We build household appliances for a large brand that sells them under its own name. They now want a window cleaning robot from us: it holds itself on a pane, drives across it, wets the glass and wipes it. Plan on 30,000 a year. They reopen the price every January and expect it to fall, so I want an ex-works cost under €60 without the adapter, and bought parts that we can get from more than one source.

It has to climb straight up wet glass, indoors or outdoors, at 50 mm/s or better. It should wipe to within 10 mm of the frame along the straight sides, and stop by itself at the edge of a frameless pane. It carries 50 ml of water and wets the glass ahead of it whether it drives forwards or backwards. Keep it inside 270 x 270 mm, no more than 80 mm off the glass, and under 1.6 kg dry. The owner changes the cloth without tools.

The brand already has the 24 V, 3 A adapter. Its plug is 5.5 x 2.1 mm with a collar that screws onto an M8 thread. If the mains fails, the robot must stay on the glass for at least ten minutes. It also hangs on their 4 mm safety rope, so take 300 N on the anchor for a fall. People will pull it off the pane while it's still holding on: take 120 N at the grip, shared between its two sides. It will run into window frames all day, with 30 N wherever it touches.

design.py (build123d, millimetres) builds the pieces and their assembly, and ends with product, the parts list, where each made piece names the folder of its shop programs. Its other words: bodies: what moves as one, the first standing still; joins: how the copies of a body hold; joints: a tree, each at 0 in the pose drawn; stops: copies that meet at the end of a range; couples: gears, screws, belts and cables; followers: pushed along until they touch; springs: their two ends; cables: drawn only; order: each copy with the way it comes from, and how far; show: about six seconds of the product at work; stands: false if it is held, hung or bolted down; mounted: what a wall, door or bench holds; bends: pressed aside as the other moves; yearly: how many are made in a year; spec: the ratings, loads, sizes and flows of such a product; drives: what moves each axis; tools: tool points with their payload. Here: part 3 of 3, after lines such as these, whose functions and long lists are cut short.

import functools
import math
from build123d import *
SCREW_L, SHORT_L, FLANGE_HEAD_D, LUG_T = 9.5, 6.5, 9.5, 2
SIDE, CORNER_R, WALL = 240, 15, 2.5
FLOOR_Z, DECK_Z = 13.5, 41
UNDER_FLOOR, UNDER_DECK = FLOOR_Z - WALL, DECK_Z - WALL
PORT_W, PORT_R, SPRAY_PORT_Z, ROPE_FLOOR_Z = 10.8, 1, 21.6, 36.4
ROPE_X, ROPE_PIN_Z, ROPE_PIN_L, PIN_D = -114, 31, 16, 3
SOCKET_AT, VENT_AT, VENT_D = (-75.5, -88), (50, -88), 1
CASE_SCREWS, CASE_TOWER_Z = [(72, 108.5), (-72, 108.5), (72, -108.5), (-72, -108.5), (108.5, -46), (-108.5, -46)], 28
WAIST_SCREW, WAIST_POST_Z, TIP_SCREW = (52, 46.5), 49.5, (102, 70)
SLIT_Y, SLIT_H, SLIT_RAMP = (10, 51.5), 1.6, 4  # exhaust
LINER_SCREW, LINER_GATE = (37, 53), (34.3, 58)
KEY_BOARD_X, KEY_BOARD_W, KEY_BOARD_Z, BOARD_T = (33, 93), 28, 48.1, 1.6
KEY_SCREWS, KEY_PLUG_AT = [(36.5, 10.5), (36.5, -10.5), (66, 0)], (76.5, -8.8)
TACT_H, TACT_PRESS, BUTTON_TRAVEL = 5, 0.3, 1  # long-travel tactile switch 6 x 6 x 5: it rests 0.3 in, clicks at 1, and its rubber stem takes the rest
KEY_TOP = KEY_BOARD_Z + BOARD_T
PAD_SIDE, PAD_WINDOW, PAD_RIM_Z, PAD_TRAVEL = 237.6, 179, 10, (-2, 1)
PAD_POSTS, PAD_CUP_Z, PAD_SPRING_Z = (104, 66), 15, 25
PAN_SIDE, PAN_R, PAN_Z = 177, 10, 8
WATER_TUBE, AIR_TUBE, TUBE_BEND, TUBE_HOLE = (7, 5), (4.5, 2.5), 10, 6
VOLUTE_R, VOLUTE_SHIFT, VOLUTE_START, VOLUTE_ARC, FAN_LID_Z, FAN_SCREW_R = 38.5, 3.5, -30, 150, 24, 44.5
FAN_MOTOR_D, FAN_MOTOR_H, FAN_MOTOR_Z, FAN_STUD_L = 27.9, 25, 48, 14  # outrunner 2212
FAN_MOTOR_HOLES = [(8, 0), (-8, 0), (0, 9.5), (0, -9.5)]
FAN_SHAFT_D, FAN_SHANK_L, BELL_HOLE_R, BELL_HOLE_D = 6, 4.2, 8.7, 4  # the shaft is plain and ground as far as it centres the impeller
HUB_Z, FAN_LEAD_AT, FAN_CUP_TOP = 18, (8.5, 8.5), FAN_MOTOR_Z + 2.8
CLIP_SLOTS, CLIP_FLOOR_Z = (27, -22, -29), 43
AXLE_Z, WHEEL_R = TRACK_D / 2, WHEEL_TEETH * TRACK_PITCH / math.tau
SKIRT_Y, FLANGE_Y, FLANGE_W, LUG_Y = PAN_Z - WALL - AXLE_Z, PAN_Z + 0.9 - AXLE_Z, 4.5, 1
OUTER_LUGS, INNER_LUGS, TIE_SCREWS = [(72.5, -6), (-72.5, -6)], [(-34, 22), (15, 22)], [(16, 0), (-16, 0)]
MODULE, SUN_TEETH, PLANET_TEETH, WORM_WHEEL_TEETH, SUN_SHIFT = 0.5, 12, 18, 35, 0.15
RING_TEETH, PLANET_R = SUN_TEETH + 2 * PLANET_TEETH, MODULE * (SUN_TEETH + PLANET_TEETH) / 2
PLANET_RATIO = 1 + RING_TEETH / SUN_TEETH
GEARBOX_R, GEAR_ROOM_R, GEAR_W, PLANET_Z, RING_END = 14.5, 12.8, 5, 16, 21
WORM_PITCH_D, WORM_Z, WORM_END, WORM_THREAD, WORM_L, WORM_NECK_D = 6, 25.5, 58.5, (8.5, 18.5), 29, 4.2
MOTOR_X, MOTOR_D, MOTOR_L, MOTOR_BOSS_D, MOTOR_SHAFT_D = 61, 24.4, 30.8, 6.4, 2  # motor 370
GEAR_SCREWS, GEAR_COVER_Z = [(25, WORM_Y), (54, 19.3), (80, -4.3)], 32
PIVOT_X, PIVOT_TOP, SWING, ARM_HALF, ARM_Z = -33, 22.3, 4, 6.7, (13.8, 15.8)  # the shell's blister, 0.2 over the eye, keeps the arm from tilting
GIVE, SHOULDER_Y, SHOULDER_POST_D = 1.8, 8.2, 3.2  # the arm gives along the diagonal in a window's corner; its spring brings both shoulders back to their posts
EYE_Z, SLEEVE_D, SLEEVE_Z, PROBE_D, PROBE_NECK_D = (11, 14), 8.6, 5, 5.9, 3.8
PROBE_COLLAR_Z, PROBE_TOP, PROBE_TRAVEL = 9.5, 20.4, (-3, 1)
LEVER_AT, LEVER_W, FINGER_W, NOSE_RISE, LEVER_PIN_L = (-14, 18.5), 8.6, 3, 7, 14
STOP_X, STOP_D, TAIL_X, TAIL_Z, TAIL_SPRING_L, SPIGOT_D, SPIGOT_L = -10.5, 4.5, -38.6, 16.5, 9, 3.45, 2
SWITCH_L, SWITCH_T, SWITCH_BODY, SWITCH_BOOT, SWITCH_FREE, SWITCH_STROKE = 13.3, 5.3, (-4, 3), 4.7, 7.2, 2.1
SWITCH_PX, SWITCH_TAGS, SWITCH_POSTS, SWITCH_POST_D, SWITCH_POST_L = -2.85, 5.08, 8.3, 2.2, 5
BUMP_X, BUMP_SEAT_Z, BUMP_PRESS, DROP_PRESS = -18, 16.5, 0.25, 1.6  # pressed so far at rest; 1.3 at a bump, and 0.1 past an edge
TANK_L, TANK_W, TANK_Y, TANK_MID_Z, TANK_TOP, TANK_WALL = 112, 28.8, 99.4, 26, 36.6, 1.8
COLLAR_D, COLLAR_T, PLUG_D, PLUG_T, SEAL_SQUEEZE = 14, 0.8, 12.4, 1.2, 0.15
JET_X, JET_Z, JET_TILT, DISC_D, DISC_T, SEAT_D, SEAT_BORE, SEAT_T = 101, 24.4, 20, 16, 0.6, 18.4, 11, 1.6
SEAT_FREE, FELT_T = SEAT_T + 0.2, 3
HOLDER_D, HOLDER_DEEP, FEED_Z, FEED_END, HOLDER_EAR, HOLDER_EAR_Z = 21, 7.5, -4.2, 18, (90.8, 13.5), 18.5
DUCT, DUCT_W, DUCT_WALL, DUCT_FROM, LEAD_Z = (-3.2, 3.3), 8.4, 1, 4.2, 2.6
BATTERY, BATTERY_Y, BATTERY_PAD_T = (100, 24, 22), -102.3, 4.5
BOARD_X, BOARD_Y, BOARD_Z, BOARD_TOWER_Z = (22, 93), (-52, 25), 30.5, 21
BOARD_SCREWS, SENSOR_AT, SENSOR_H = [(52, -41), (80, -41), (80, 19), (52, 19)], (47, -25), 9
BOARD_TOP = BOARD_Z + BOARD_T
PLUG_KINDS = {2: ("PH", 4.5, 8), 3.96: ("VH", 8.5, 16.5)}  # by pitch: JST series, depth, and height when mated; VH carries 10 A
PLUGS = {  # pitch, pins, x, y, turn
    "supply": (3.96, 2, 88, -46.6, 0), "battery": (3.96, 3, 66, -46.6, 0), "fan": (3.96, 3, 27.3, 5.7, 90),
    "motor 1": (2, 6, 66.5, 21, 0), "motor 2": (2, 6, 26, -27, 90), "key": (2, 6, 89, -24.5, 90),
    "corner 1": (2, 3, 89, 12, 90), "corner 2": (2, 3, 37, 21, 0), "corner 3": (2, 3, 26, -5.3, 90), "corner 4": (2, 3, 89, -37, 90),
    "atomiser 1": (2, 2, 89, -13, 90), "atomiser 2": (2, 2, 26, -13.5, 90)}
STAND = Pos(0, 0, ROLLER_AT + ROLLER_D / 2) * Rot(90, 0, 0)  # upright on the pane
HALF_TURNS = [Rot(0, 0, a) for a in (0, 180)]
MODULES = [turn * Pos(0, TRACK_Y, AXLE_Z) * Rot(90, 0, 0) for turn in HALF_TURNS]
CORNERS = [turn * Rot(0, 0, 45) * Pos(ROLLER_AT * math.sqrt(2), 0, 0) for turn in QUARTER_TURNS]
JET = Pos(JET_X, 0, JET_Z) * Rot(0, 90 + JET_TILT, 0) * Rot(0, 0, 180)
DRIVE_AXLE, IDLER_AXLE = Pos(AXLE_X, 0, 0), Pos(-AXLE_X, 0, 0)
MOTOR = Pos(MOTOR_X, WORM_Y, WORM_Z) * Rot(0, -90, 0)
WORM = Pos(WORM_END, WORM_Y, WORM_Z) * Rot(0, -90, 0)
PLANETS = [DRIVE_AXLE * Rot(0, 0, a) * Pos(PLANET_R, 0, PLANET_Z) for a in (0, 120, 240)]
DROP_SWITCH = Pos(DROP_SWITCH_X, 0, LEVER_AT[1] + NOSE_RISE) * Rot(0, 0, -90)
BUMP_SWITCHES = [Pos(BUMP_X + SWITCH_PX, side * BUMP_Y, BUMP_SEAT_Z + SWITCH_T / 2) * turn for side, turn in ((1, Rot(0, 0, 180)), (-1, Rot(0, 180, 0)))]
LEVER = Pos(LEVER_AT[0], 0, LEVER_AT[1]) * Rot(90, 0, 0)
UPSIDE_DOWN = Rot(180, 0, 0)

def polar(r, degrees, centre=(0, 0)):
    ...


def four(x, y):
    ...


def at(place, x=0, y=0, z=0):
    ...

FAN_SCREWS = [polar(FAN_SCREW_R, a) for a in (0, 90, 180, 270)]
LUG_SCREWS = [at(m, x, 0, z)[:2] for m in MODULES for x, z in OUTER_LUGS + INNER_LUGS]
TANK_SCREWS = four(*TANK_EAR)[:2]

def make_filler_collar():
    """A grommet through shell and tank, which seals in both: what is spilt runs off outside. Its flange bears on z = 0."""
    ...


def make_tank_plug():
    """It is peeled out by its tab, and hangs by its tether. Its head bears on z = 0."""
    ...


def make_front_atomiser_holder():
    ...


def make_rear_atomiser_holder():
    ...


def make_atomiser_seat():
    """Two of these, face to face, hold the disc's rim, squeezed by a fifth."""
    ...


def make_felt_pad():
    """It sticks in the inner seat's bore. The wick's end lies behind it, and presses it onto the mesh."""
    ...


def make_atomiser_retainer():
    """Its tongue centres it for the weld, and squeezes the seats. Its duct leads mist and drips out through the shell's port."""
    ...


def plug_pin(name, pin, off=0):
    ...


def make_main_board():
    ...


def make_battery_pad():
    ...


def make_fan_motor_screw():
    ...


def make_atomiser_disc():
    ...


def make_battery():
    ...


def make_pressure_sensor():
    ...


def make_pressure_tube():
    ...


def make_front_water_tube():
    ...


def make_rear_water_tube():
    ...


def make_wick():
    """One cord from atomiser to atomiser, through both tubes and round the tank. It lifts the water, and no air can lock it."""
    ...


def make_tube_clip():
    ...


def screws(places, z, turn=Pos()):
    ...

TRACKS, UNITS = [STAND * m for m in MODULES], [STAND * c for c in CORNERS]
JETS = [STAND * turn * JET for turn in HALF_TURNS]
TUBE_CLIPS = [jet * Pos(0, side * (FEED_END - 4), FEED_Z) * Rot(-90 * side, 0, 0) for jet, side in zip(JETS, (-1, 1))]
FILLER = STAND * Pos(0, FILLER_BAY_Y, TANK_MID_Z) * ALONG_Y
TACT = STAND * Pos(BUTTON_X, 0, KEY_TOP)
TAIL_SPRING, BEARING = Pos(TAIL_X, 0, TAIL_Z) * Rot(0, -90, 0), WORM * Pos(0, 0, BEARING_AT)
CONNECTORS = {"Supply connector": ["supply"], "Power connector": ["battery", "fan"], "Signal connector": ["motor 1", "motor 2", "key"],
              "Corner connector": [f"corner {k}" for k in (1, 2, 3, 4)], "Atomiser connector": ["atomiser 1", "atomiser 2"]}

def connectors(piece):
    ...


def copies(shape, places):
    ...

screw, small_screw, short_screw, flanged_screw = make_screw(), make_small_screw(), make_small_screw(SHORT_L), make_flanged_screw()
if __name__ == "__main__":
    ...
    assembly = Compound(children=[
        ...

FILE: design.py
        FILLER * make_filler_collar(),  # Filler collar-1
        FILLER * Pos(0, 0, COLLAR_T) * make_tank_plug(),  # Tank plug-1
        STAND * make_wick(),  # Wick-1
        JETS[0] * make_front_atomiser_holder(),  # Front atomiser holder-1
        JETS[1] * make_rear_atomiser_holder(),  # Rear atomiser holder-1
        *copies(make_atomiser_seat(), [jet * turn for jet in JETS for turn in (UPSIDE_DOWN, Pos())]),  # Atomiser seat
        *copies(make_felt_pad(), [jet * Pos(0, 0, -DISC_T / 2 - FELT_T) for jet in JETS]),  # Felt pad
        *copies(make_atomiser_disc(), JETS),  # Atomiser disc
        *copies(make_atomiser_retainer(), JETS),  # Atomiser retainer
        STAND * make_front_water_tube(),  # Front water tube-1
        STAND * make_rear_water_tube(),  # Rear water tube-1
        *copies(make_tube_clip(), TUBE_CLIPS),  # Tube clip
        STAND * make_pressure_tube(),  # Pressure tube-1
        STAND * Pos(0, BATTERY_Y, FLOOR_Z) * make_battery(),  # Battery-1
        STAND * Pos(0, BATTERY_Y, FLOOR_Z + BATTERY[2]) * make_battery_pad(),  # Battery pad-1
        STAND * Pos(0, 0, BOARD_Z) * make_main_board(),  # Main board-1
        STAND * Pos(*SENSOR_AT, BOARD_TOP) * make_pressure_sensor(),  # Pressure sensor-1
        *connectors("Supply connector"),  # Supply connector
        *connectors("Power connector"),  # Power connector
        *connectors("Signal connector"),  # Signal connector
        *connectors("Corner connector"),  # Corner connector
        *connectors("Atomiser connector"),  # Atomiser connector
        *copies(screw, screws(CASE_SCREWS, CASE_TOWER_Z - LUG_T, UPSIDE_DOWN)),  # Case screw
        *copies(screw, screws(four(*WAIST_SCREW), WAIST_POST_Z - LUG_T, UPSIDE_DOWN) + screws(four(*TIP_SCREW), UNDER_DECK, UPSIDE_DOWN)),  # Cover screw
        *copies(screw, screws(LUG_SCREWS, AXLE_Z + LUG_Y + LUG_T + 0.25)),  # Module screw
        *copies(screw, [m * Pos(x, y, -3) * UPSIDE_DOWN for m in TRACKS for x, y in TIE_SCREWS]),  # Housing screw
        *copies(screw, screws(FAN_SCREWS, FAN_LID_Z + LUG_T)),  # Fan screw
        *copies(screw, screws(BOARD_SCREWS, BOARD_TOP)),  # Board screw
        *copies(screw, screws(TANK_SCREWS, TANK_MID_Z)),  # Tank screw
        *copies(flanged_screw, screws(four(*PAD_POSTS), UNDER_FLOOR, UPSIDE_DOWN)),  # Pad screw
        *copies(flanged_screw, [c * Pos(PIVOT_X, 0, PIVOT_TOP) for c in UNITS]),  # Pivot screw
        *copies(small_screw, [m * Pos(x, y, WORM_Z + 3) for m in TRACKS for x, y in GEAR_SCREWS]),  # Gear cover screw
        *copies(small_screw, screws(four(*LINER_SCREW), UNDER_DECK, UPSIDE_DOWN)),  # Liner screw
        *copies(short_screw, screws(KEY_SCREWS, KEY_BOARD_Z, UPSIDE_DOWN)),  # Button board screw
        *copies(short_screw, screws(four(*HOLDER_EAR), HOLDER_EAR_Z + 1.68)),  # Atomiser screw
        *copies(make_fan_motor_screw(), screws(FAN_MOTOR_HOLES, FAN_CUP_TOP)),  # Fan motor screw with lock patch
    ])


# ---------------------------------------------------------------- product

def way(place, x=0, y=0, z=0):
    return [round(a - b, 6) for a, b in zip(at(place, x, y, z), at(place))]


def names(piece, *numbers):
    return [f"{piece}-{n}" for n in numbers]


def each(piece, count):
    return names(piece, *range(1, count + 1))


def made(folder, material, finish):
    return {"folder": folder, "material": material, "finish": finish}


def bought(name, material, finish, grams, **more):
    return {"bought": name, "material": material, "finish": finish, "grams": grams, **more}


def thread(male, d, pitch, start, end):
    return {"male": male, "d": d, "pitch": pitch, "from": start, "to": end}


def put(what, side=None, travel=40, **more):
    return {"put": [what] if isinstance(what, str) else what, **({"from": side, "travel": travel} if side else {}), **more}


def hinge(name, on, moves, place, axis=(0, 0, 1), **more):
    return {"name": name, "type": "hinge", "on": on, "moves": moves, "at": at(place), "axis": way(place, *axis), **more}


def slide(name, on, moves, place, axis, span, **more):
    return {"name": name, "type": "slide", "on": on, "moves": moves, "at": at(place), "axis": way(place, *axis), "range": span, **more}


OUT, IN = way(STAND, z=1), way(STAND, z=-1)  # away from the glass, and toward it
TRACK_RATIO, TRACK_SPEED = WORM_WHEEL_TEETH * PLANET_RATIO, 240
bodies = {"body": ["Chassis-1"], "fan rotor": ["Fan motor rotor-1", "Impeller-1", "Impeller shroud-1", "Impeller nut-1"],
          "pad": ["Pad frame-1", "Chamber gasket-1", *each("Gasket clamp", 4), "Cloth-1", *each("Hook tape", 4), *each("Corner hook tape", 4)], "button": ["Power button-1"], "button switch": ["Tactile switch plunger-1"]}
joints = [hinge("fan", "body", "fan rotor", STAND * Pos(0, 0, FAN_LID_Z)),
          slide("pad", "body", "pad", STAND * Pos(0, 0, PAD_CUP_Z), (0, 0, 1), PAD_TRAVEL, holds_by="load"),  # the glass holds pad and probes in
          slide("button", "body", "button", TACT * Pos(0, 0, 10), (0, 0, -1), (0, BUTTON_TRAVEL)),
          slide("button switch", "body", "button switch", TACT * Pos(0, 0, 3), (0, 0, -1), (-TACT_PRESS, BUTTON_TRAVEL))]
drives = [{"joint": "fan", "by": ["Fan motor stator-1", "Fan motor rotor-1"], "rated": 0.02, "peak": 0.027, "speed": 19000 * 6}]  # 2.8 kPa on 13.5 V, which the battery gives too; the peak is the driver's 5 A
stops = [{"joint": "pad", "at": PAD_TRAVEL[0], "between": ["Pad frame-1", "Pad screw-1"]}, {"joint": "pad", "at": PAD_TRAVEL[1], "between": ["Pad frame-1", "Chassis-1"]},
         {"joint": "button", "at": 0, "between": ["Power button-1", "Button ring-1"]}, {"joint": "button", "at": BUTTON_TRAVEL, "between": ["Power button-1", "Button board-1"]}]
followers = [{"joint": "button switch", "between": ["Tactile switch plunger-1", "Power button-1"], "toward": -1}]
springs = [{"copy": f"Pad spring-{n}", "from": ["pad", at(STAND, x, y, PAD_CUP_Z)], "to": ["body", at(STAND, x, y, PAD_SPRING_Z)]} for n, (x, y) in enumerate(four(*PAD_POSTS), 1)]
board_parts = [f"{piece}-{n}" for piece, uses in CONNECTORS.items() for n in range(1, len(uses) + 1)] + ["Pressure sensor-1"]
# The welds are ultrasonic; their energy directors, which melt away, are not drawn
joins = [["Impeller shroud-1", "Impeller-1", "weld"], ["Tank lid-1", "Water tank-1", "weld"], *([clamp, "Pad frame-1", "weld"] for clamp in each("Gasket clamp", 4)),
         ["Filler collar-1", "Water tank-1", "press"], ["Filler collar-1", "Shell-1", "press"], ["Tank plug-1", "Filler collar-1", "press"], ["Tank plug-1", "Shell-1", "snap"],
         ["Atomiser retainer-1", "Front atomiser holder-1", "weld"], ["Atomiser retainer-2", "Rear atomiser holder-1", "weld"], ["Battery pad-1", "Battery-1", "glue"],
         ["Tactile switch-1", "Button board-1", "solder"], ["Button board connector-1", "Button board-1", "solder"], *([part, "Main board-1", "solder"] for part in board_parts)]
for hose, ends in (("Pressure", ("Chassis", "Pressure sensor")), ("Front water", ("Water tank", "Front atomiser holder")), ("Rear water", ("Water tank", "Rear atomiser holder"))):
    joins += [[f"{hose} tube-1", f"{end}-1", "press"] for end in ends]
joins += [["Tube clip-1", "Front water tube-1", "clamp"], ["Tube clip-2", "Rear water tube-1", "clamp"], ["Felt pad-1", "Atomiser seat-1", "press"], ["Felt pad-2", "Atomiser seat-3", "press"]]
for tape in each("Hook tape", 4) + each("Corner hook tape", 4):
    joins += [[tape, "Pad frame-1", "glue"], ["Cloth-1", tape, "sew"]]
couples, groups = [], []

for n, m in enumerate(TRACKS, 1):
    track, axle, planets = f"track {n}", m * DRIVE_AXLE, range(3 * n - 2, 3 * n + 1)
    inboard, outboard = way(m, z=1), way(m, z=-1)
    bodies |= {f"drive wheel {n}": [f"Drive wheel-{n}", f"Planet carrier-{n}", f"Wheel cover-{2 * n - 1}"], f"idler {n}": [f"Idler wheel-{n}", f"Wheel cover-{2 * n}"],
               f"worm wheel {n}": [f"Worm wheel-{n}", f"Spacer plate-{n}"],  # the plate floats between the wheel and the planets
               f"worm {n}": [f"Worm-{n}", f"Track motor shaft-{n}", f"Worm bearing inner ring-{n}", f"Worm clip-{n}"], **{f"planet {p}": [f"Planet gear-{p}"] for p in planets}}
    joints += [hinge(track, "body", f"drive wheel {n}", axle), hinge(f"idler {n}", "body", f"idler {n}", m * IDLER_AXLE),
               hinge(f"worm wheel {n}", "body", f"worm wheel {n}", axle * Pos(0, 0, WORM_Z)), hinge(f"track motor {n}", "body", f"worm {n}", m * WORM),
               *(hinge(f"planet {p}", f"drive wheel {n}", f"planet {p}", m * place * Pos(0, 0, GEAR_W / 2)) for p, place in zip(planets, PLANETS))]
    drives.append({"joint": f"track motor {n}", "by": [f"Track motor-{n}", f"Track motor shaft-{n}"], "rated": 0.0073, "peak": 0.014, "speed": TRACK_SPEED * TRACK_RATIO})
    couples += [{"follows": f"worm wheel {n}", "drive": f"track motor {n}", "ratio": -1 / WORM_WHEEL_TEETH, "between": [f"Worm wheel-{n}", f"Worm-{n}"]},
                {"follows": track, "drive": f"worm wheel {n}", "ratio": 1 / PLANET_RATIO, "between": [f"Planet gear-{planets[0]}", f"Worm wheel-{n}"], "planet": True},
                {"follows": f"idler {n}", "drive": track, "between": [f"Idler wheel-{n}", f"Drive wheel-{n}"], "belt": f"Track-{n}"},
                *({"follows": f"planet {p}", "drive": track, "ratio": -RING_TEETH / PLANET_TEETH, "between": [f"Planet gear-{p}", f"Inner track housing-{n}"], "planet": True} for p in planets)]
    joins += [[f"Worm-{n}", f"Track motor shaft-{n}", "press"], [f"Worm clip-{n}", f"Worm-{n}", "snap"],
              [f"Wheel cover-{2 * n - 1}", f"Drive wheel-{n}", "weld"], [f"Wheel cover-{2 * n}", f"Idler wheel-{n}", "weld"]]
    groups += [{"group": f"motor {n}", "steps": [put([f"Track motor-{n}", f"Track motor shaft-{n}"]), put(f"Worm-{n}", way(m, x=-1), 15),
                                                 put([f"Worm bearing inner ring-{n}", f"Worm bearing outer ring-{n}"], way(m, x=-1), 10), put(f"Worm clip-{n}", outboard, 6)]},
               {"group": f"wheels {n}", "steps": [put([f"Drive wheel-{n}", f"Idler wheel-{n}"]), put(f"Track-{n}", outboard), put(names("Wheel cover", 2 * n - 1, 2 * n), outboard)]},
               {"group": f"module {n}", "steps": [
                   put(f"Inner track housing-{n}"), put(f"Planet carrier-{n}", inboard), put(names("Planet gear", *planets), inboard), put(f"Spacer plate-{n}", inboard),
                   put(f"Worm wheel-{n}", inboard), put(f"@motor {n}", inboard), put(f"Gear cover-{n}", inboard), put(names("Gear cover screw", *planets), inboard),
                   put([f"Locating shaft-{n}", f"Idler axle-{n}"], outboard, 50), put(f"@wheels {n}", outboard),
                   put(f"Outer track housing-{n}", outboard), put(names("Housing screw", 2 * n - 1, 2 * n), outboard)]}]

HANDS, PLUNGER = ("Left", "Right"), Pos(SWITCH_PX, SWITCH_BODY[1])
ROCK = round(SHOULDER_Y * math.tan(math.radians(SWING)) + 0.02, 1)  # the arm swings about one shoulder, and so slides back this far
for n, c in enumerate(UNITS, 1):
    arm, probe, lever, sides = f"corner arm {n}", f"probe {n}", f"lever {n}", (2 * n - 1, 2 * n)
    bodies |= {arm: [f"Corner arm-{n}", f"Corner sleeve-{n}", f"Lever pin-{n}", f"Drop switch-{n}", f"Probe spring-{n}"], f"roller {n}": [f"Corner roller-{n}"],
               probe: [f"Drop probe-{n}", f"Probe clip-{n}"], lever: [f"Probe lever-{n}"], f"drop switch {n}": [f"Drop switch plunger-{n}"],
               **{f"bump switch {s}": [f"{hand} bump switch plunger-{n}"] for s, hand in zip(sides, HANDS)}}
    joints += [{"name": f"swing {n}", "type": "turn-slide", "on": "body", "moves": arm, "at": at(c, PIVOT_X, 0, LEVER_AT[1]), "axis": way(c, x=-1), "about": OUT,
                "range": {"slide": (0, GIVE), "turn": (-SWING, SWING)}, "after": {f"swing {n}.slide": ROCK}},
               hinge(f"roller {n}", arm, f"roller {n}", c * Pos(0, 0, 8)),
               slide(probe, arm, probe, c * Pos(0, 0, EYE_Z[0]), (0, 0, 1), PROBE_TRAVEL, holds_by="load"), hinge(lever, arm, lever, c * LEVER, range=(-13, 5)),
               slide(f"drop switch {n}", arm, f"drop switch {n}", c * DROP_SWITCH * PLUNGER, (0, -1, 0), (-DROP_PRESS, SWITCH_STROKE - DROP_PRESS)),
               *(slide(f"bump switch {s}", "body", f"bump switch {s}", c * place * PLUNGER, (0, -1, 0), (-BUMP_PRESS, SWITCH_STROKE - BUMP_PRESS)) for s, place in zip(sides, BUMP_SWITCHES))]
    stops += [*({"joint": f"swing {n}.{motion}", "at": end, "between": [f"Corner arm-{n}", "Chassis-1"]} for motion, ends in (("turn", (-SWING, SWING)), ("slide", (0, GIVE))) for end in ends),
              {"joint": probe, "at": PROBE_TRAVEL[0], "between": [f"Probe clip-{n}", f"Corner arm-{n}"]}, {"joint": probe, "at": PROBE_TRAVEL[1], "between": [f"Drop probe-{n}", f"Corner arm-{n}"]}]
    followers += [{"joint": lever, "between": [f"Probe lever-{n}", f"Drop probe-{n}"], "toward": -1}, {"joint": f"drop switch {n}", "between": [f"Drop switch plunger-{n}", f"Probe lever-{n}"], "toward": -1},
                  *({"joint": f"bump switch {s}", "between": [f"{hand} bump switch plunger-{n}", f"Corner arm-{n}"], "toward": -1} for s, hand in zip(sides, HANDS))]
    springs += [{"copy": f"Probe spring-{n}", "from": [probe, at(c, z=PROBE_COLLAR_Z)], "to": [arm, at(c, z=EYE_Z[1])]},
                {"copy": f"Centring spring-{n}", "from": [arm, at(c * TAIL_SPRING)], "to": ["body", at(c * TAIL_SPRING, z=TAIL_SPRING_L)]}]
    joins += [[f"Corner sleeve-{n}", f"Corner arm-{n}", "weld"], [f"Lever pin-{n}", f"Corner arm-{n}", "press"], [f"Drop switch-{n}", f"Corner arm-{n}", "press"],
              [f"Probe clip-{n}", f"Drop probe-{n}", "snap"], *([f"{hand} bump switch-{n}", "Chassis-1", "press"] for hand in HANDS)]
    groups.append({"group": f"corner {n}", "steps": [
        put(f"Corner arm-{n}"), put(f"Corner roller-{n}", IN, 20), put(f"Corner sleeve-{n}", IN, 20), put(f"Probe spring-{n}", IN, 20), put(f"Drop probe-{n}", IN, 25),
        put(f"Probe clip-{n}", way(c, x=-1), 6), put(f"Probe lever-{n}", OUT, 15), put(f"Lever pin-{n}", way(c, y=1), 20), put(f"Centring spring-{n}", way(c, x=-1), 10)]})

for n, (jet, end) in enumerate(zip(JETS, ("Front", "Rear")), 1):
    groups.append({"group": f"atomiser {n}", "steps": [put(f"{end} atomiser holder-1"), *(put(part, way(jet, z=1), 15) for part in
                                                       (f"Atomiser seat-{2 * n - 1}", f"Felt pad-{n}", f"Atomiser disc-{n}", f"Atomiser seat-{2 * n}", f"Atomiser retainer-{n}"))]})

order = [
    *groups,
    {"group": "impeller", "steps": [put("Impeller-1"), put("Impeller shroud-1", IN, 15)]},
    {"group": "fan", "steps": [put("Fan housing-1"), put(["Fan motor stator-1", "Fan motor rotor-1"], IN), put(each("Fan motor screw with lock patch", 4), OUT, 15), put("@impeller", IN, 25), put("Impeller nut-1", IN, 20)]},
    {"group": "spray", "steps": [put("Water tank-1"), put("Wick-1", in_place="threaded"), put("Tank lid-1", OUT, 10),  # tested for leaks before it goes in
                                 put(["Front water tube-1", "Rear water tube-1"], in_place="threaded"),  # the soft tubes are drawn over the wick and pushed on their nipples
                                 *(put(f"@atomiser {n}", way(STAND, y=-1), 30) for n in (1, 2)), put(each("Tube clip", 2), in_place="opened")]},
    {"group": "main board", "steps": [put("Main board-1"), put(board_parts, OUT, 15)]},
    {"group": "button board", "steps": [put("Button board-1"), put(["Tactile switch-1", "Tactile switch plunger-1"], OUT, 10), put("Button board connector-1", OUT, 10)]},
    {"group": "cover", "steps": [put("Cover-1"), put("Button ring-1", IN, 30), put("Power button-1", IN, 30), put("@button board", IN, 20), put(each("Button board screw", 3), IN, 20)]},
    {"group": "top", "steps": [put("Shell-1"), put(each("Finger liner", 2), OUT, 15), put(each("Liner screw", 4), IN), put("Rope pin-1", OUT, 20), put("@cover", OUT),
                               put(each("Cover screw", 8), IN), put("DC socket-1", IN), put("Socket nut-1", OUT, 15)]},
    {"group": "pad frame", "steps": [put("Pad frame-1"), put("Chamber gasket-1", OUT, 10), put(each("Gasket clamp", 4), OUT, 10), put(each("Hook tape", 4) + each("Corner hook tape", 4), IN, 10)]},
    put("Chassis-1"), put(each("Well gasket", 2), OUT), put("@module 1", OUT), put("@module 2", OUT), put(each("Module screw", 8), OUT),
    put("@fan", OUT, 45), put(each("Fan screw", 4), OUT),
    *(put(f"@corner {n}", OUT) for n in (1, 2, 3, 4)), put(each("Pivot screw", 4), OUT),
    # A corner's three switches come soldered and tested on one plugged lead, and are only pressed in here
    *(put([f"{use} switch-{n}", f"{use} switch plunger-{n}"], OUT, 25) for n in (1, 2, 3, 4) for use in ("Drop", "Left bump", "Right bump")),
    put("@spray", OUT), put(each("Tank screw", 2), OUT), put(each("Atomiser screw", 4), OUT),
    put("Battery-1", OUT), put("Battery pad-1", OUT), put("@main board", OUT), put(each("Board screw", 4), OUT), put("Pressure tube-1", OUT),
    put("@top", OUT, 50), put(each("Case screw", 6), IN), put("Filler collar-1", way(STAND, y=1), 15), put("Tank plug-1", way(STAND, y=1), 15),
    put(each("Pad spring", 4), IN), put("@pad frame", IN, 25), put(each("Pad screw", 4), IN), put("Cloth-1", IN, 15)]


def wire(d, colour, corners, last="body"):
    """A wire through corners in the robot's frame, bent at 3.2 diameters; its last end is on the body last."""
    points = [Vector(at(STAND, *corner)) for corner in corners]
    ways = [(b - a).normalized() for a, b in zip(points, points[1:])]
    through = [(points[0], ways[0])]
    for corner, before, after in zip(points[1:], ways, ways[1:]):
        reach = 3.2 * d * math.tan(math.radians(before.get_angle(after)) / 2)
        through += [(corner - reach * before, before), (corner + reach * after, after)]
    rows = [["body", [round(v, 2) for v in point], [round(v, 3) for v in heading]] for point, heading in [*through, (points[-1], ways[-1])]]
    rows[-1][0] = last
    return {"d": d, "finish": f"{colour} rubber", "through": rows}


def harness(plug, d, z, route, bodies=None):
    """A wire from each pin of a plug up to z and on along route(k), where k counts pins from the middle."""
    pitch, pins = PLUGS[plug][:2]
    wires = []
    for pin, colour in enumerate(COLOURS[:pins]):
        k, foot = pin - (pins - 1) / 2, plug_pin(plug, pin)
        wires.append(wire(d, colour, [(*foot, BOARD_TOP + PLUG_KINDS[pitch][2]), (*foot, z), *route(k)], bodies[pin] if bodies else "body"))
    return wires


def down_onto(point, z):
    return (*point[:2], z), point


def terminal(corner, switch, common=False):
    x, y, z = at(corner * switch, SWITCH_TAGS * common, SWITCH_BODY[0] - 2.2)
    return x, y, z + 0.6


# Rails: 24 V 3 A from the adapter through the DC socket, a 4 A fuse and a diode; 14.8 V from the battery through a MOSFET and a second diode; 3.3 V 0.6 A from a
# step-down converter. The robot starts only on the adapter and with a charged pack, and holds the MOSFET on while the fan runs; off, the pack is cut off from every load.
# The charger gives 0.5 A and then 16.7 V, and ends by itself. Socket: two wires; battery: two and its thermistor.
# Fan motor, 3.7 A rated and held to 5 A: a DRV8316 with a controller of its own, three wires. Track motors, held to 0.6 A: a DRV8870 each, two wires, and four from each encoder.
# Atomiser discs: half a DRV8870 and a tuned coil each, two wires. Corner switches: controller inputs, three wires a corner (bump, common, drop); bump switches in parallel.
# Button, LEDs and sounder: six wires. The remote is a radio link, which passes the pane. The button stops tracks and spray; held for 2 s it stops the fan. The worms brake the tracks.
POWER_D, SIGNAL_D, COLOURS = 1.5, 0.8, ("red", "black", "yellow", "blue", "green", "white")  # 0.5 and 0.14 mm2
LANES, LOW_LANE, EDGE_PASS, JUMPER_Z = (44.5, 47, 49.5), 36.5, (88, 61), 30
POWER_LOOP_Z, POWER_DROP_Y = 53.5, -57
encoder = lambda n, k: down_onto(at(MODULES[n] * MOTOR, 1.5 * k, 8.5, -MOTOR_L - 4.9), LANES[1])
socket_tag = lambda k: (SOCKET_AT[0] + 1.1, SOCKET_AT[1] - 5 * k, UNDER_DECK - 10.5)
key_z = KEY_TOP + 2.5
KEY_LOOP = [(76, 0, 51.2), (68, 0, 55), (30, 0, 55), (30, 1, 60.5), (58, 1, 60.5), (67.5, 1, key_z)]  # slack over the pressure tube: the top lifts 100 before its lead is unplugged
cables = [
    *harness("supply", POWER_D, POWER_LOOP_Z, lambda k: [*((x + 2.5 * k, y, z) for x, y, z in ((80, POWER_DROP_Y, POWER_LOOP_Z), (73.5, POWER_DROP_Y - 4, 28))),
                                                         (73.5 + 2.5 * k, -85 - 2 * k, 28), (-50, -85 - 2 * k, 28), (-62, *socket_tag(k)[1:]), socket_tag(k)]),
    *harness("battery", POWER_D, POWER_LOOP_Z, lambda k: [*((67.5 + 1.7 * k, y, z) for y, z in ((POWER_DROP_Y, POWER_LOOP_Z), (POWER_DROP_Y, 25), (BATTERY_Y - 2.5 * k, 25))),
                                                          (BATTERY[0] / 2, BATTERY_Y - 2.5 * k, 25)]),
    *harness("fan", POWER_D, 57, lambda k: down_onto((FAN_LEAD_AT[0] - 1.15 * k, FAN_LEAD_AT[1] + 1.15 * k, FAN_MOTOR_Z), 57)),
    *harness("motor 1", SIGNAL_D, LANES[1], lambda k: encoder(0, k)),
    *harness("motor 2", SIGNAL_D, LANES[1], lambda k: [*((x, CLIP_SLOTS[2], LANES[1] + 0.9 * k) for x in (10, -10)), (-60, -32 + k, LANES[1]), *encoder(1, k)]),
    *harness("key", SIGNAL_D, KEY_LOOP[0][2], lambda k: [*((x, PLUGS["key"][3] + 2 * k + y, z) for x, y, z in [*KEY_LOOP, (KEY_PLUG_AT[0] + 2 * k, 1, key_z)]), (KEY_PLUG_AT[0] + 2 * k, KEY_PLUG_AT[1] - 6.4, key_z)])]
for n, (corner, (x, y), by) in enumerate(zip(CORNERS, four(*EDGE_PASS), ([(84, 24)], [(30, CLIP_SLOTS[0]), (-55, CLIP_SLOTS[0])], [(18, -10), (14, CLIP_SLOTS[1]), (-55, CLIP_SLOTS[1])], [(96, -38), (96, -54)])), 1):
    arm = f"corner arm {n}"
    ends = [terminal(corner, BUMP_SWITCHES[0]), terminal(corner, DROP_SWITCH, True), terminal(corner, DROP_SWITCH)]
    cables += harness(f"corner {n}", SIGNAL_D, LANES[0], lambda k: [*((u + k, v, LANES[0] + 0.9 * k) for u, v in [*by, (x, y)]), (x + k, y, LOW_LANE), *down_onto(ends[round(k) + 1], LOW_LANE)], ["body", arm, arm])
    cables += [wire(SIGNAL_D, "black", [*down_onto(terminal(corner, switch, True), JUMPER_Z)[::-1], *down_onto(ends[1], JUMPER_Z)], arm) for switch in BUMP_SWITCHES]
    cables.append(wire(SIGNAL_D, "red", [*down_onto(terminal(corner, BUMP_SWITCHES[1]), JUMPER_Z + 2)[::-1], at(corner, PIVOT_X, 0, JUMPER_Z + 2), *down_onto(ends[0], JUMPER_Z + 2)]))
for n, (turn, side, by) in enumerate(zip(HALF_TURNS, (1, -1), ((), (8, -30))), 1):
    z = LANES[2 * n - 2]
    cables += harness(f"atomiser {n}", SIGNAL_D, z, lambda k: [*((x, CLIP_SLOTS[1], LANES[1] + 0.9 * k) for x in by), (side * 98, -side * (17 - 1.2 * k), z),
                                                               *(at(turn * JET, k, y, out) for y, out in ((17 - 1.2 * k, LEAD_Z), (4.9, LEAD_Z), (4.3, DISC_T / 2)))])

WHITE, GREY, BLACK = "white plastic", "#a9abad plastic", "black plastic"
SCREW, SMALL_SCREW, SHORT_SCREW = {"bought": "TAPPING 2.9x9.5"}, {"bought": "TAPPING 2.2x9.5"}, {"bought": "TAPPING 2.2x6.5"}
FLANGED_SCREW = bought("flanged pan-head screw for plastics 2.9 x 9.5, head 9.5", "steel", "zinc steel", 0.9, threads=[thread(True, 2.9, -1.3, [0, 0, 0], [0, 0, -SCREW_L])])
TRACK_MOTOR = "brushed DC motor 370 with varnished Hall encoder and suppression capacitors, 24 V, 9000 rpm, stall 0.036 N m at 1.45 A, knurled 2 mm shaft"
FAN_MOTOR_NAME = "brushless outrunner motor 2212 on two ball bearings, 1500 KV, 24 V, 60 W, sensorless, varnished winding, 6 mm shaft with a ground shank"
SWITCH = "sealed long-stroke microswitch D2HW, 13.3 x 7 x 5.3, 2 A, 0.75 N, operates at 0.8 of a 2.1 stroke"
TACT_NAME = "long-travel tactile switch EVQP0, 6 x 6 x 5, surface mount, 3.5 N, clicks at 1"

product = {
    "name": "Tracked window cleaning robot",
    "yearly": 30000,
    "pieces": {
        "Chassis": made("chassis", "PC-ABS", "#d9dadc plastic"),
        "Shell": made("shell", "ABS", WHITE),
        "Cover": made("cover", "ABS", WHITE),
        "Finger liner": made("finger_liner", "ABS", GREY),
        "Button ring": made("button_ring", "ABS", "chrome"),
        "Power button": made("button", "PC", "#dcdcda plastic"),
        "Button board": made("button_board", "FR4", "green"),
        "Main board": made("main_board", "FR4", "green"),
        "Chamber gasket": made("chamber_gasket", "silicone", "grey rubber"),
        "Gasket clamp": made("gasket_clamp", "ABS", "#c8c9cb plastic"),
        "Pad frame": made("pad_frame", "ABS", "#c8c9cb plastic"),
        "Pad spring": made("pad_spring", "stainless steel 304", "stainless steel"),
        "Hook tape": made("hook_tape", "fabric", "dark grey fabric"),
        "Corner hook tape": made("corner_hook_tape", "fabric", "dark grey fabric"),
        "Cloth": made("cloth", "fabric", "#c9c92a fabric"),
        "Fan housing": made("fan_housing", "ABS", BLACK),
        "Impeller": made("impeller", "PA6-GF30", BLACK),
        "Impeller shroud": made("impeller_shroud", "PA6-GF30", BLACK),
        "Well gasket": made("well_gasket", "foam", "black foam"),
        "Inner track housing": made("inner_housing", "PA6-GF30", BLACK),
        "Outer track housing": made("outer_housing", "PA6-GF30", BLACK),
        "Gear cover": made("gear_cover", "PA6-GF30", BLACK),
        "Worm": made("worm", "brass C360", "brass"),
        "Worm wheel": made("worm_wheel", "acetal (POM)", WHITE),
        "Spacer plate": made("spacer_plate", "stainless steel 304", "stainless steel"),
        "Planet gear": made("planet", "acetal (POM)", WHITE),
        "Planet carrier": made("carrier", "sintered bronze", "bronze"),
        "Drive wheel": made("drive_wheel", "acetal (POM)", WHITE),
        "Idler wheel": made("idler", "acetal (POM)", WHITE),
        "Wheel cover": made("wheel_cover", "acetal (POM)", WHITE),
        "Corner arm": made("corner_arm", "acetal (POM)", WHITE),
        "Corner sleeve": made("corner_sleeve", "acetal (POM)", WHITE),
        "Corner roller": made("corner_roller", "ABS", "#d4d5d7 plastic"),
        "Drop probe": made("drop_probe", "acetal (POM)", WHITE),
        "Probe lever": made("probe_lever", "acetal (POM)", WHITE),
        "Probe spring": made("probe_spring", "stainless steel 304", "stainless steel"),
        "Centring spring": made("centring_spring", "stainless steel 304", "stainless steel"),
        "Water tank": made("tank", "PP", "#dfe8ee plastic"),
        "Tank lid": made("tank_lid", "PP", "#dfe8ee plastic"),
        "Filler collar": made("filler_collar", "silicone", "white rubber"),
        "Felt pad": made("felt_pad", "felt", "white fabric"),
        "Tank plug": made("tank_plug", "silicone", "white rubber"),
        "Front atomiser holder": made("front_atomiser_holder", "ABS", "dark grey plastic"),
        "Rear atomiser holder": made("rear_atomiser_holder", "ABS", "dark grey plastic"),
        "Atomiser seat": made("atomiser_seat", "silicone", "white rubber"),
        "Atomiser retainer": made("atomiser_retainer", "ABS", "dark grey plastic"),
        "Battery pad": made("battery_pad", "foam", "black foam"),
        "Fan motor stator": bought(FAN_MOTOR_NAME, "copper on silicon steel", "copper", 30, threads=[thread(False, 3, 0.5, [x, y, 0], [x, y, 3.5]) for x, y in FAN_MOTOR_HOLES]),
        "Fan motor rotor": bought(FAN_MOTOR_NAME, "aluminium and steel", "grey anodised", 24, threads=[thread(True, 6, 1, [0, 0, FAN_MOTOR_H + FAN_SHANK_L], [0, 0, FAN_MOTOR_H + FAN_STUD_L])]),
        "Track": bought("timing belt T5, 270 long, 18 wide, endless, with aramid cords and a soft rubber backing", "rubber", "dark grey rubber", 15, flexible=True),
        **{f"Worm bearing {ring} ring": {"bought": "BEARING 683"} for ring in ("inner", "outer")},
        "Wick": bought("polyester wick cord 3 mm, cut to length", "fabric", "white fabric", 1.5, flexible=True),
        "Track motor": bought(TRACK_MOTOR, "steel", "zinc steel", 52),
        "Track motor shaft": bought(TRACK_MOTOR, "steel", "steel", 2),
        **{f"{use} switch{part}": bought(f"{SWITCH}, posts {hand}", "PBT", finish, grams)
           for use, hand in (("Drop", "left"), ("Left bump", "left"), ("Right bump", "right")) for part, finish, grams in (("", BLACK, 0.7), (" plunger", GREY, 0.02))},
        "Tactile switch": bought(TACT_NAME, "PA6", BLACK, 0.25),
        "Tactile switch plunger": bought(TACT_NAME, "silicone", "grey rubber", 0.03),
        "Atomiser disc": bought("ultrasonic mesh atomiser disc 16 mm, 108 kHz, 1.5 W", "stainless steel 316", "stainless steel", 0.7),
        "Battery": bought("lithium polymer battery 4S 14.8 V 1 Ah with protection and balancing board and thermistor", "lithium polymer", "blue plastic", 110),
        **{f"{use} tube": bought(f"silicone tube {bore} x {d}, cut to length", "silicone", "white rubber", grams, tube=d)
           for use, (d, bore), grams in (("Pressure", AIR_TUBE, 0.9), ("Front water", WATER_TUBE, 2.5), ("Rear water", WATER_TUBE, 2.5))},
        "Tube clip": bought("spring band hose clip for a 7 mm tube", "stainless spring steel 301", "stainless steel", 0.2, flexible=True),
        "Pressure sensor": bought("pressure sensor XGZP6859D, 0 to -10 kPa, I2C", "PPS", BLACK, 0.4),
        "DC socket": bought("DC barrel socket 5.5 x 2.1 for a screw-locked plug, M8 with a flat, 24 V 5 A", "brass, nickel-plated", "blackened steel", 4, threads=[thread(True, 8, 0.75, [0, 0, 0], [0, 0, 8])]),
        "Socket nut": bought("panel nut M8 x 0.75, 10 across flats", "brass, nickel-plated", "nickel", 0.6, threads=[thread(False, 8, 0.75, [0, 0, 0], [0, 0, 2])]),
        **{piece: bought(f"JST {PLUG_KINDS[pitch][0]} connector, {pins} poles, header with keyed plug", "PA6", WHITE, round(0.04 * pins * pitch ** 2, 1))
           for piece, uses in CONNECTORS.items() for pitch, pins in [PLUGS[uses[0]][:2]]},
        "Button board connector": bought("JST PH connector, 6 poles, side-entry header with keyed plug", "PA6", WHITE, 0.6),
        "Impeller nut": {"bought": "ISO7040 M6"},
        **{f"{use} clip": {"bought": "DIN6799 1.9", "finish": "stainless steel"} for use in ("Probe", "Worm")},
        "Rope pin": {"bought": "ISO2338 3x16", "finish": "stainless steel"},
        "Locating shaft": {"bought": "ISO2338 3x45", "finish": "stainless steel"},
        "Idler axle": {"bought": "ISO2338 3x28", "finish": "stainless steel"},
        "Lever pin": bought("knurled pin 2 x 14, one end knurled to 2.2", "stainless steel 303", "stainless steel", 0.35),
        "Fan motor screw with lock patch": {"bought": "ISO7045 M3x6"},  # a dry nylon patch, since liquid thread lock cracks ABS
        **{f"{use} screw": SCREW for use in ("Case", "Cover", "Module", "Housing", "Fan", "Board", "Tank")},
        "Pad screw": FLANGED_SCREW, "Pivot screw": FLANGED_SCREW,
        "Gear cover screw": SMALL_SCREW, "Liner screw": SMALL_SCREW, "Button board screw": SHORT_SCREW, "Atomiser screw": SHORT_SCREW},
    "bodies": bodies, "joins": joins, "joints": joints, "drives": drives, "stops": stops, "couples": couples, "followers": followers, "springs": springs, "order": order, "cables": cables,
    "bends": [["Chamber gasket-1", "Chassis-1"]],
    "tools": [{"on": "Water tank-1", "at": at(STAND, 0, TANK_Y, TANK_MID_Z), "payload_kg": 0.05}],
    "stands": False, "mounted": each("Track", 2),  # nothing is bolted: its vacuum presses the tracks against the pane
    "show": [{"move": {"button": BUTTON_TRAVEL}, "seconds": 0.3},
             {"move": {"button": 0, "fan": 720, "pad": PAD_TRAVEL[1]}, "seconds": 0.7},
             {"move": {"fan": 2160, "pad": 0, "track motor 1": -360 * TRACK_RATIO, "track motor 2": 360 * TRACK_RATIO}, "seconds": 1.6, "steady": True},
             {"move": {"fan": 2880, "swing 1.turn": SWING, "swing 4.turn": -SWING, "swing 1.slide": ROCK, "swing 4.slide": GIVE, "roller 1": 90, "roller 4": -90}, "seconds": 0.6},
             {"move": {"fan": 4320, "track motor 1": 0, "track motor 2": 720 * TRACK_RATIO, **{f"swing {n}.{motion}": 0 for n in (1, 4) for motion in ("turn", "slide")}, "roller 1": 360, "roller 4": -360}, "seconds": 1.4, "steady": True},
             {"move": {"fan": 5400, "track motor 1": 270 * TRACK_RATIO, "track motor 2": 450 * TRACK_RATIO, "probe 2": PROBE_TRAVEL[0], "probe 3": PROBE_TRAVEL[0], "roller 2": 360, "roller 3": -360}, "seconds": 1.2, "steady": True},
             {"move": {"fan": 5760, "track motor 1": 180 * TRACK_RATIO, "track motor 2": 540 * TRACK_RATIO, "probe 2": 0, "probe 3": 0}, "seconds": 0.5}],
    "spec": {"size": [245, 68.3, 245], "grams": 1440,
             "volts": 24, "watts": 72,
             "loads": [{"on": "Rope pin-1", "newtons": 300, "way": way(STAND, x=-1), "at": at(STAND, ROPE_X, 0, (ROPE_FLOOR_Z + DECK_Z) / 2)},  # a fall into the safety rope
                       {"on": "Finger liner-1", "newtons": 60, "way": OUT}, {"on": "Finger liner-2", "newtons": 60, "way": OUT},  # pulled off the pane while the fan runs
                       {"on": "Corner roller-1", "newtons": 30, "way": way(STAND, x=-1)},  # driven into the window's frame
                       {"joint": "track 1", "newton_metres": 0.86}],
             "flows": [{"of": "air", "in": at(STAND, *polar(14, 30), PAN_Z - WALL / 2), "out": at(STAND, SIDE / 2 - 2, sum(SLIT_Y) / 2, DECK_Z)},
                       *({"of": "water", "in": at(STAND, 0, TANK_Y, TANK_MID_Z), "out": at(jet, x=3.5, z=FEED_Z - 0.4)} for jet in JETS)]},
}
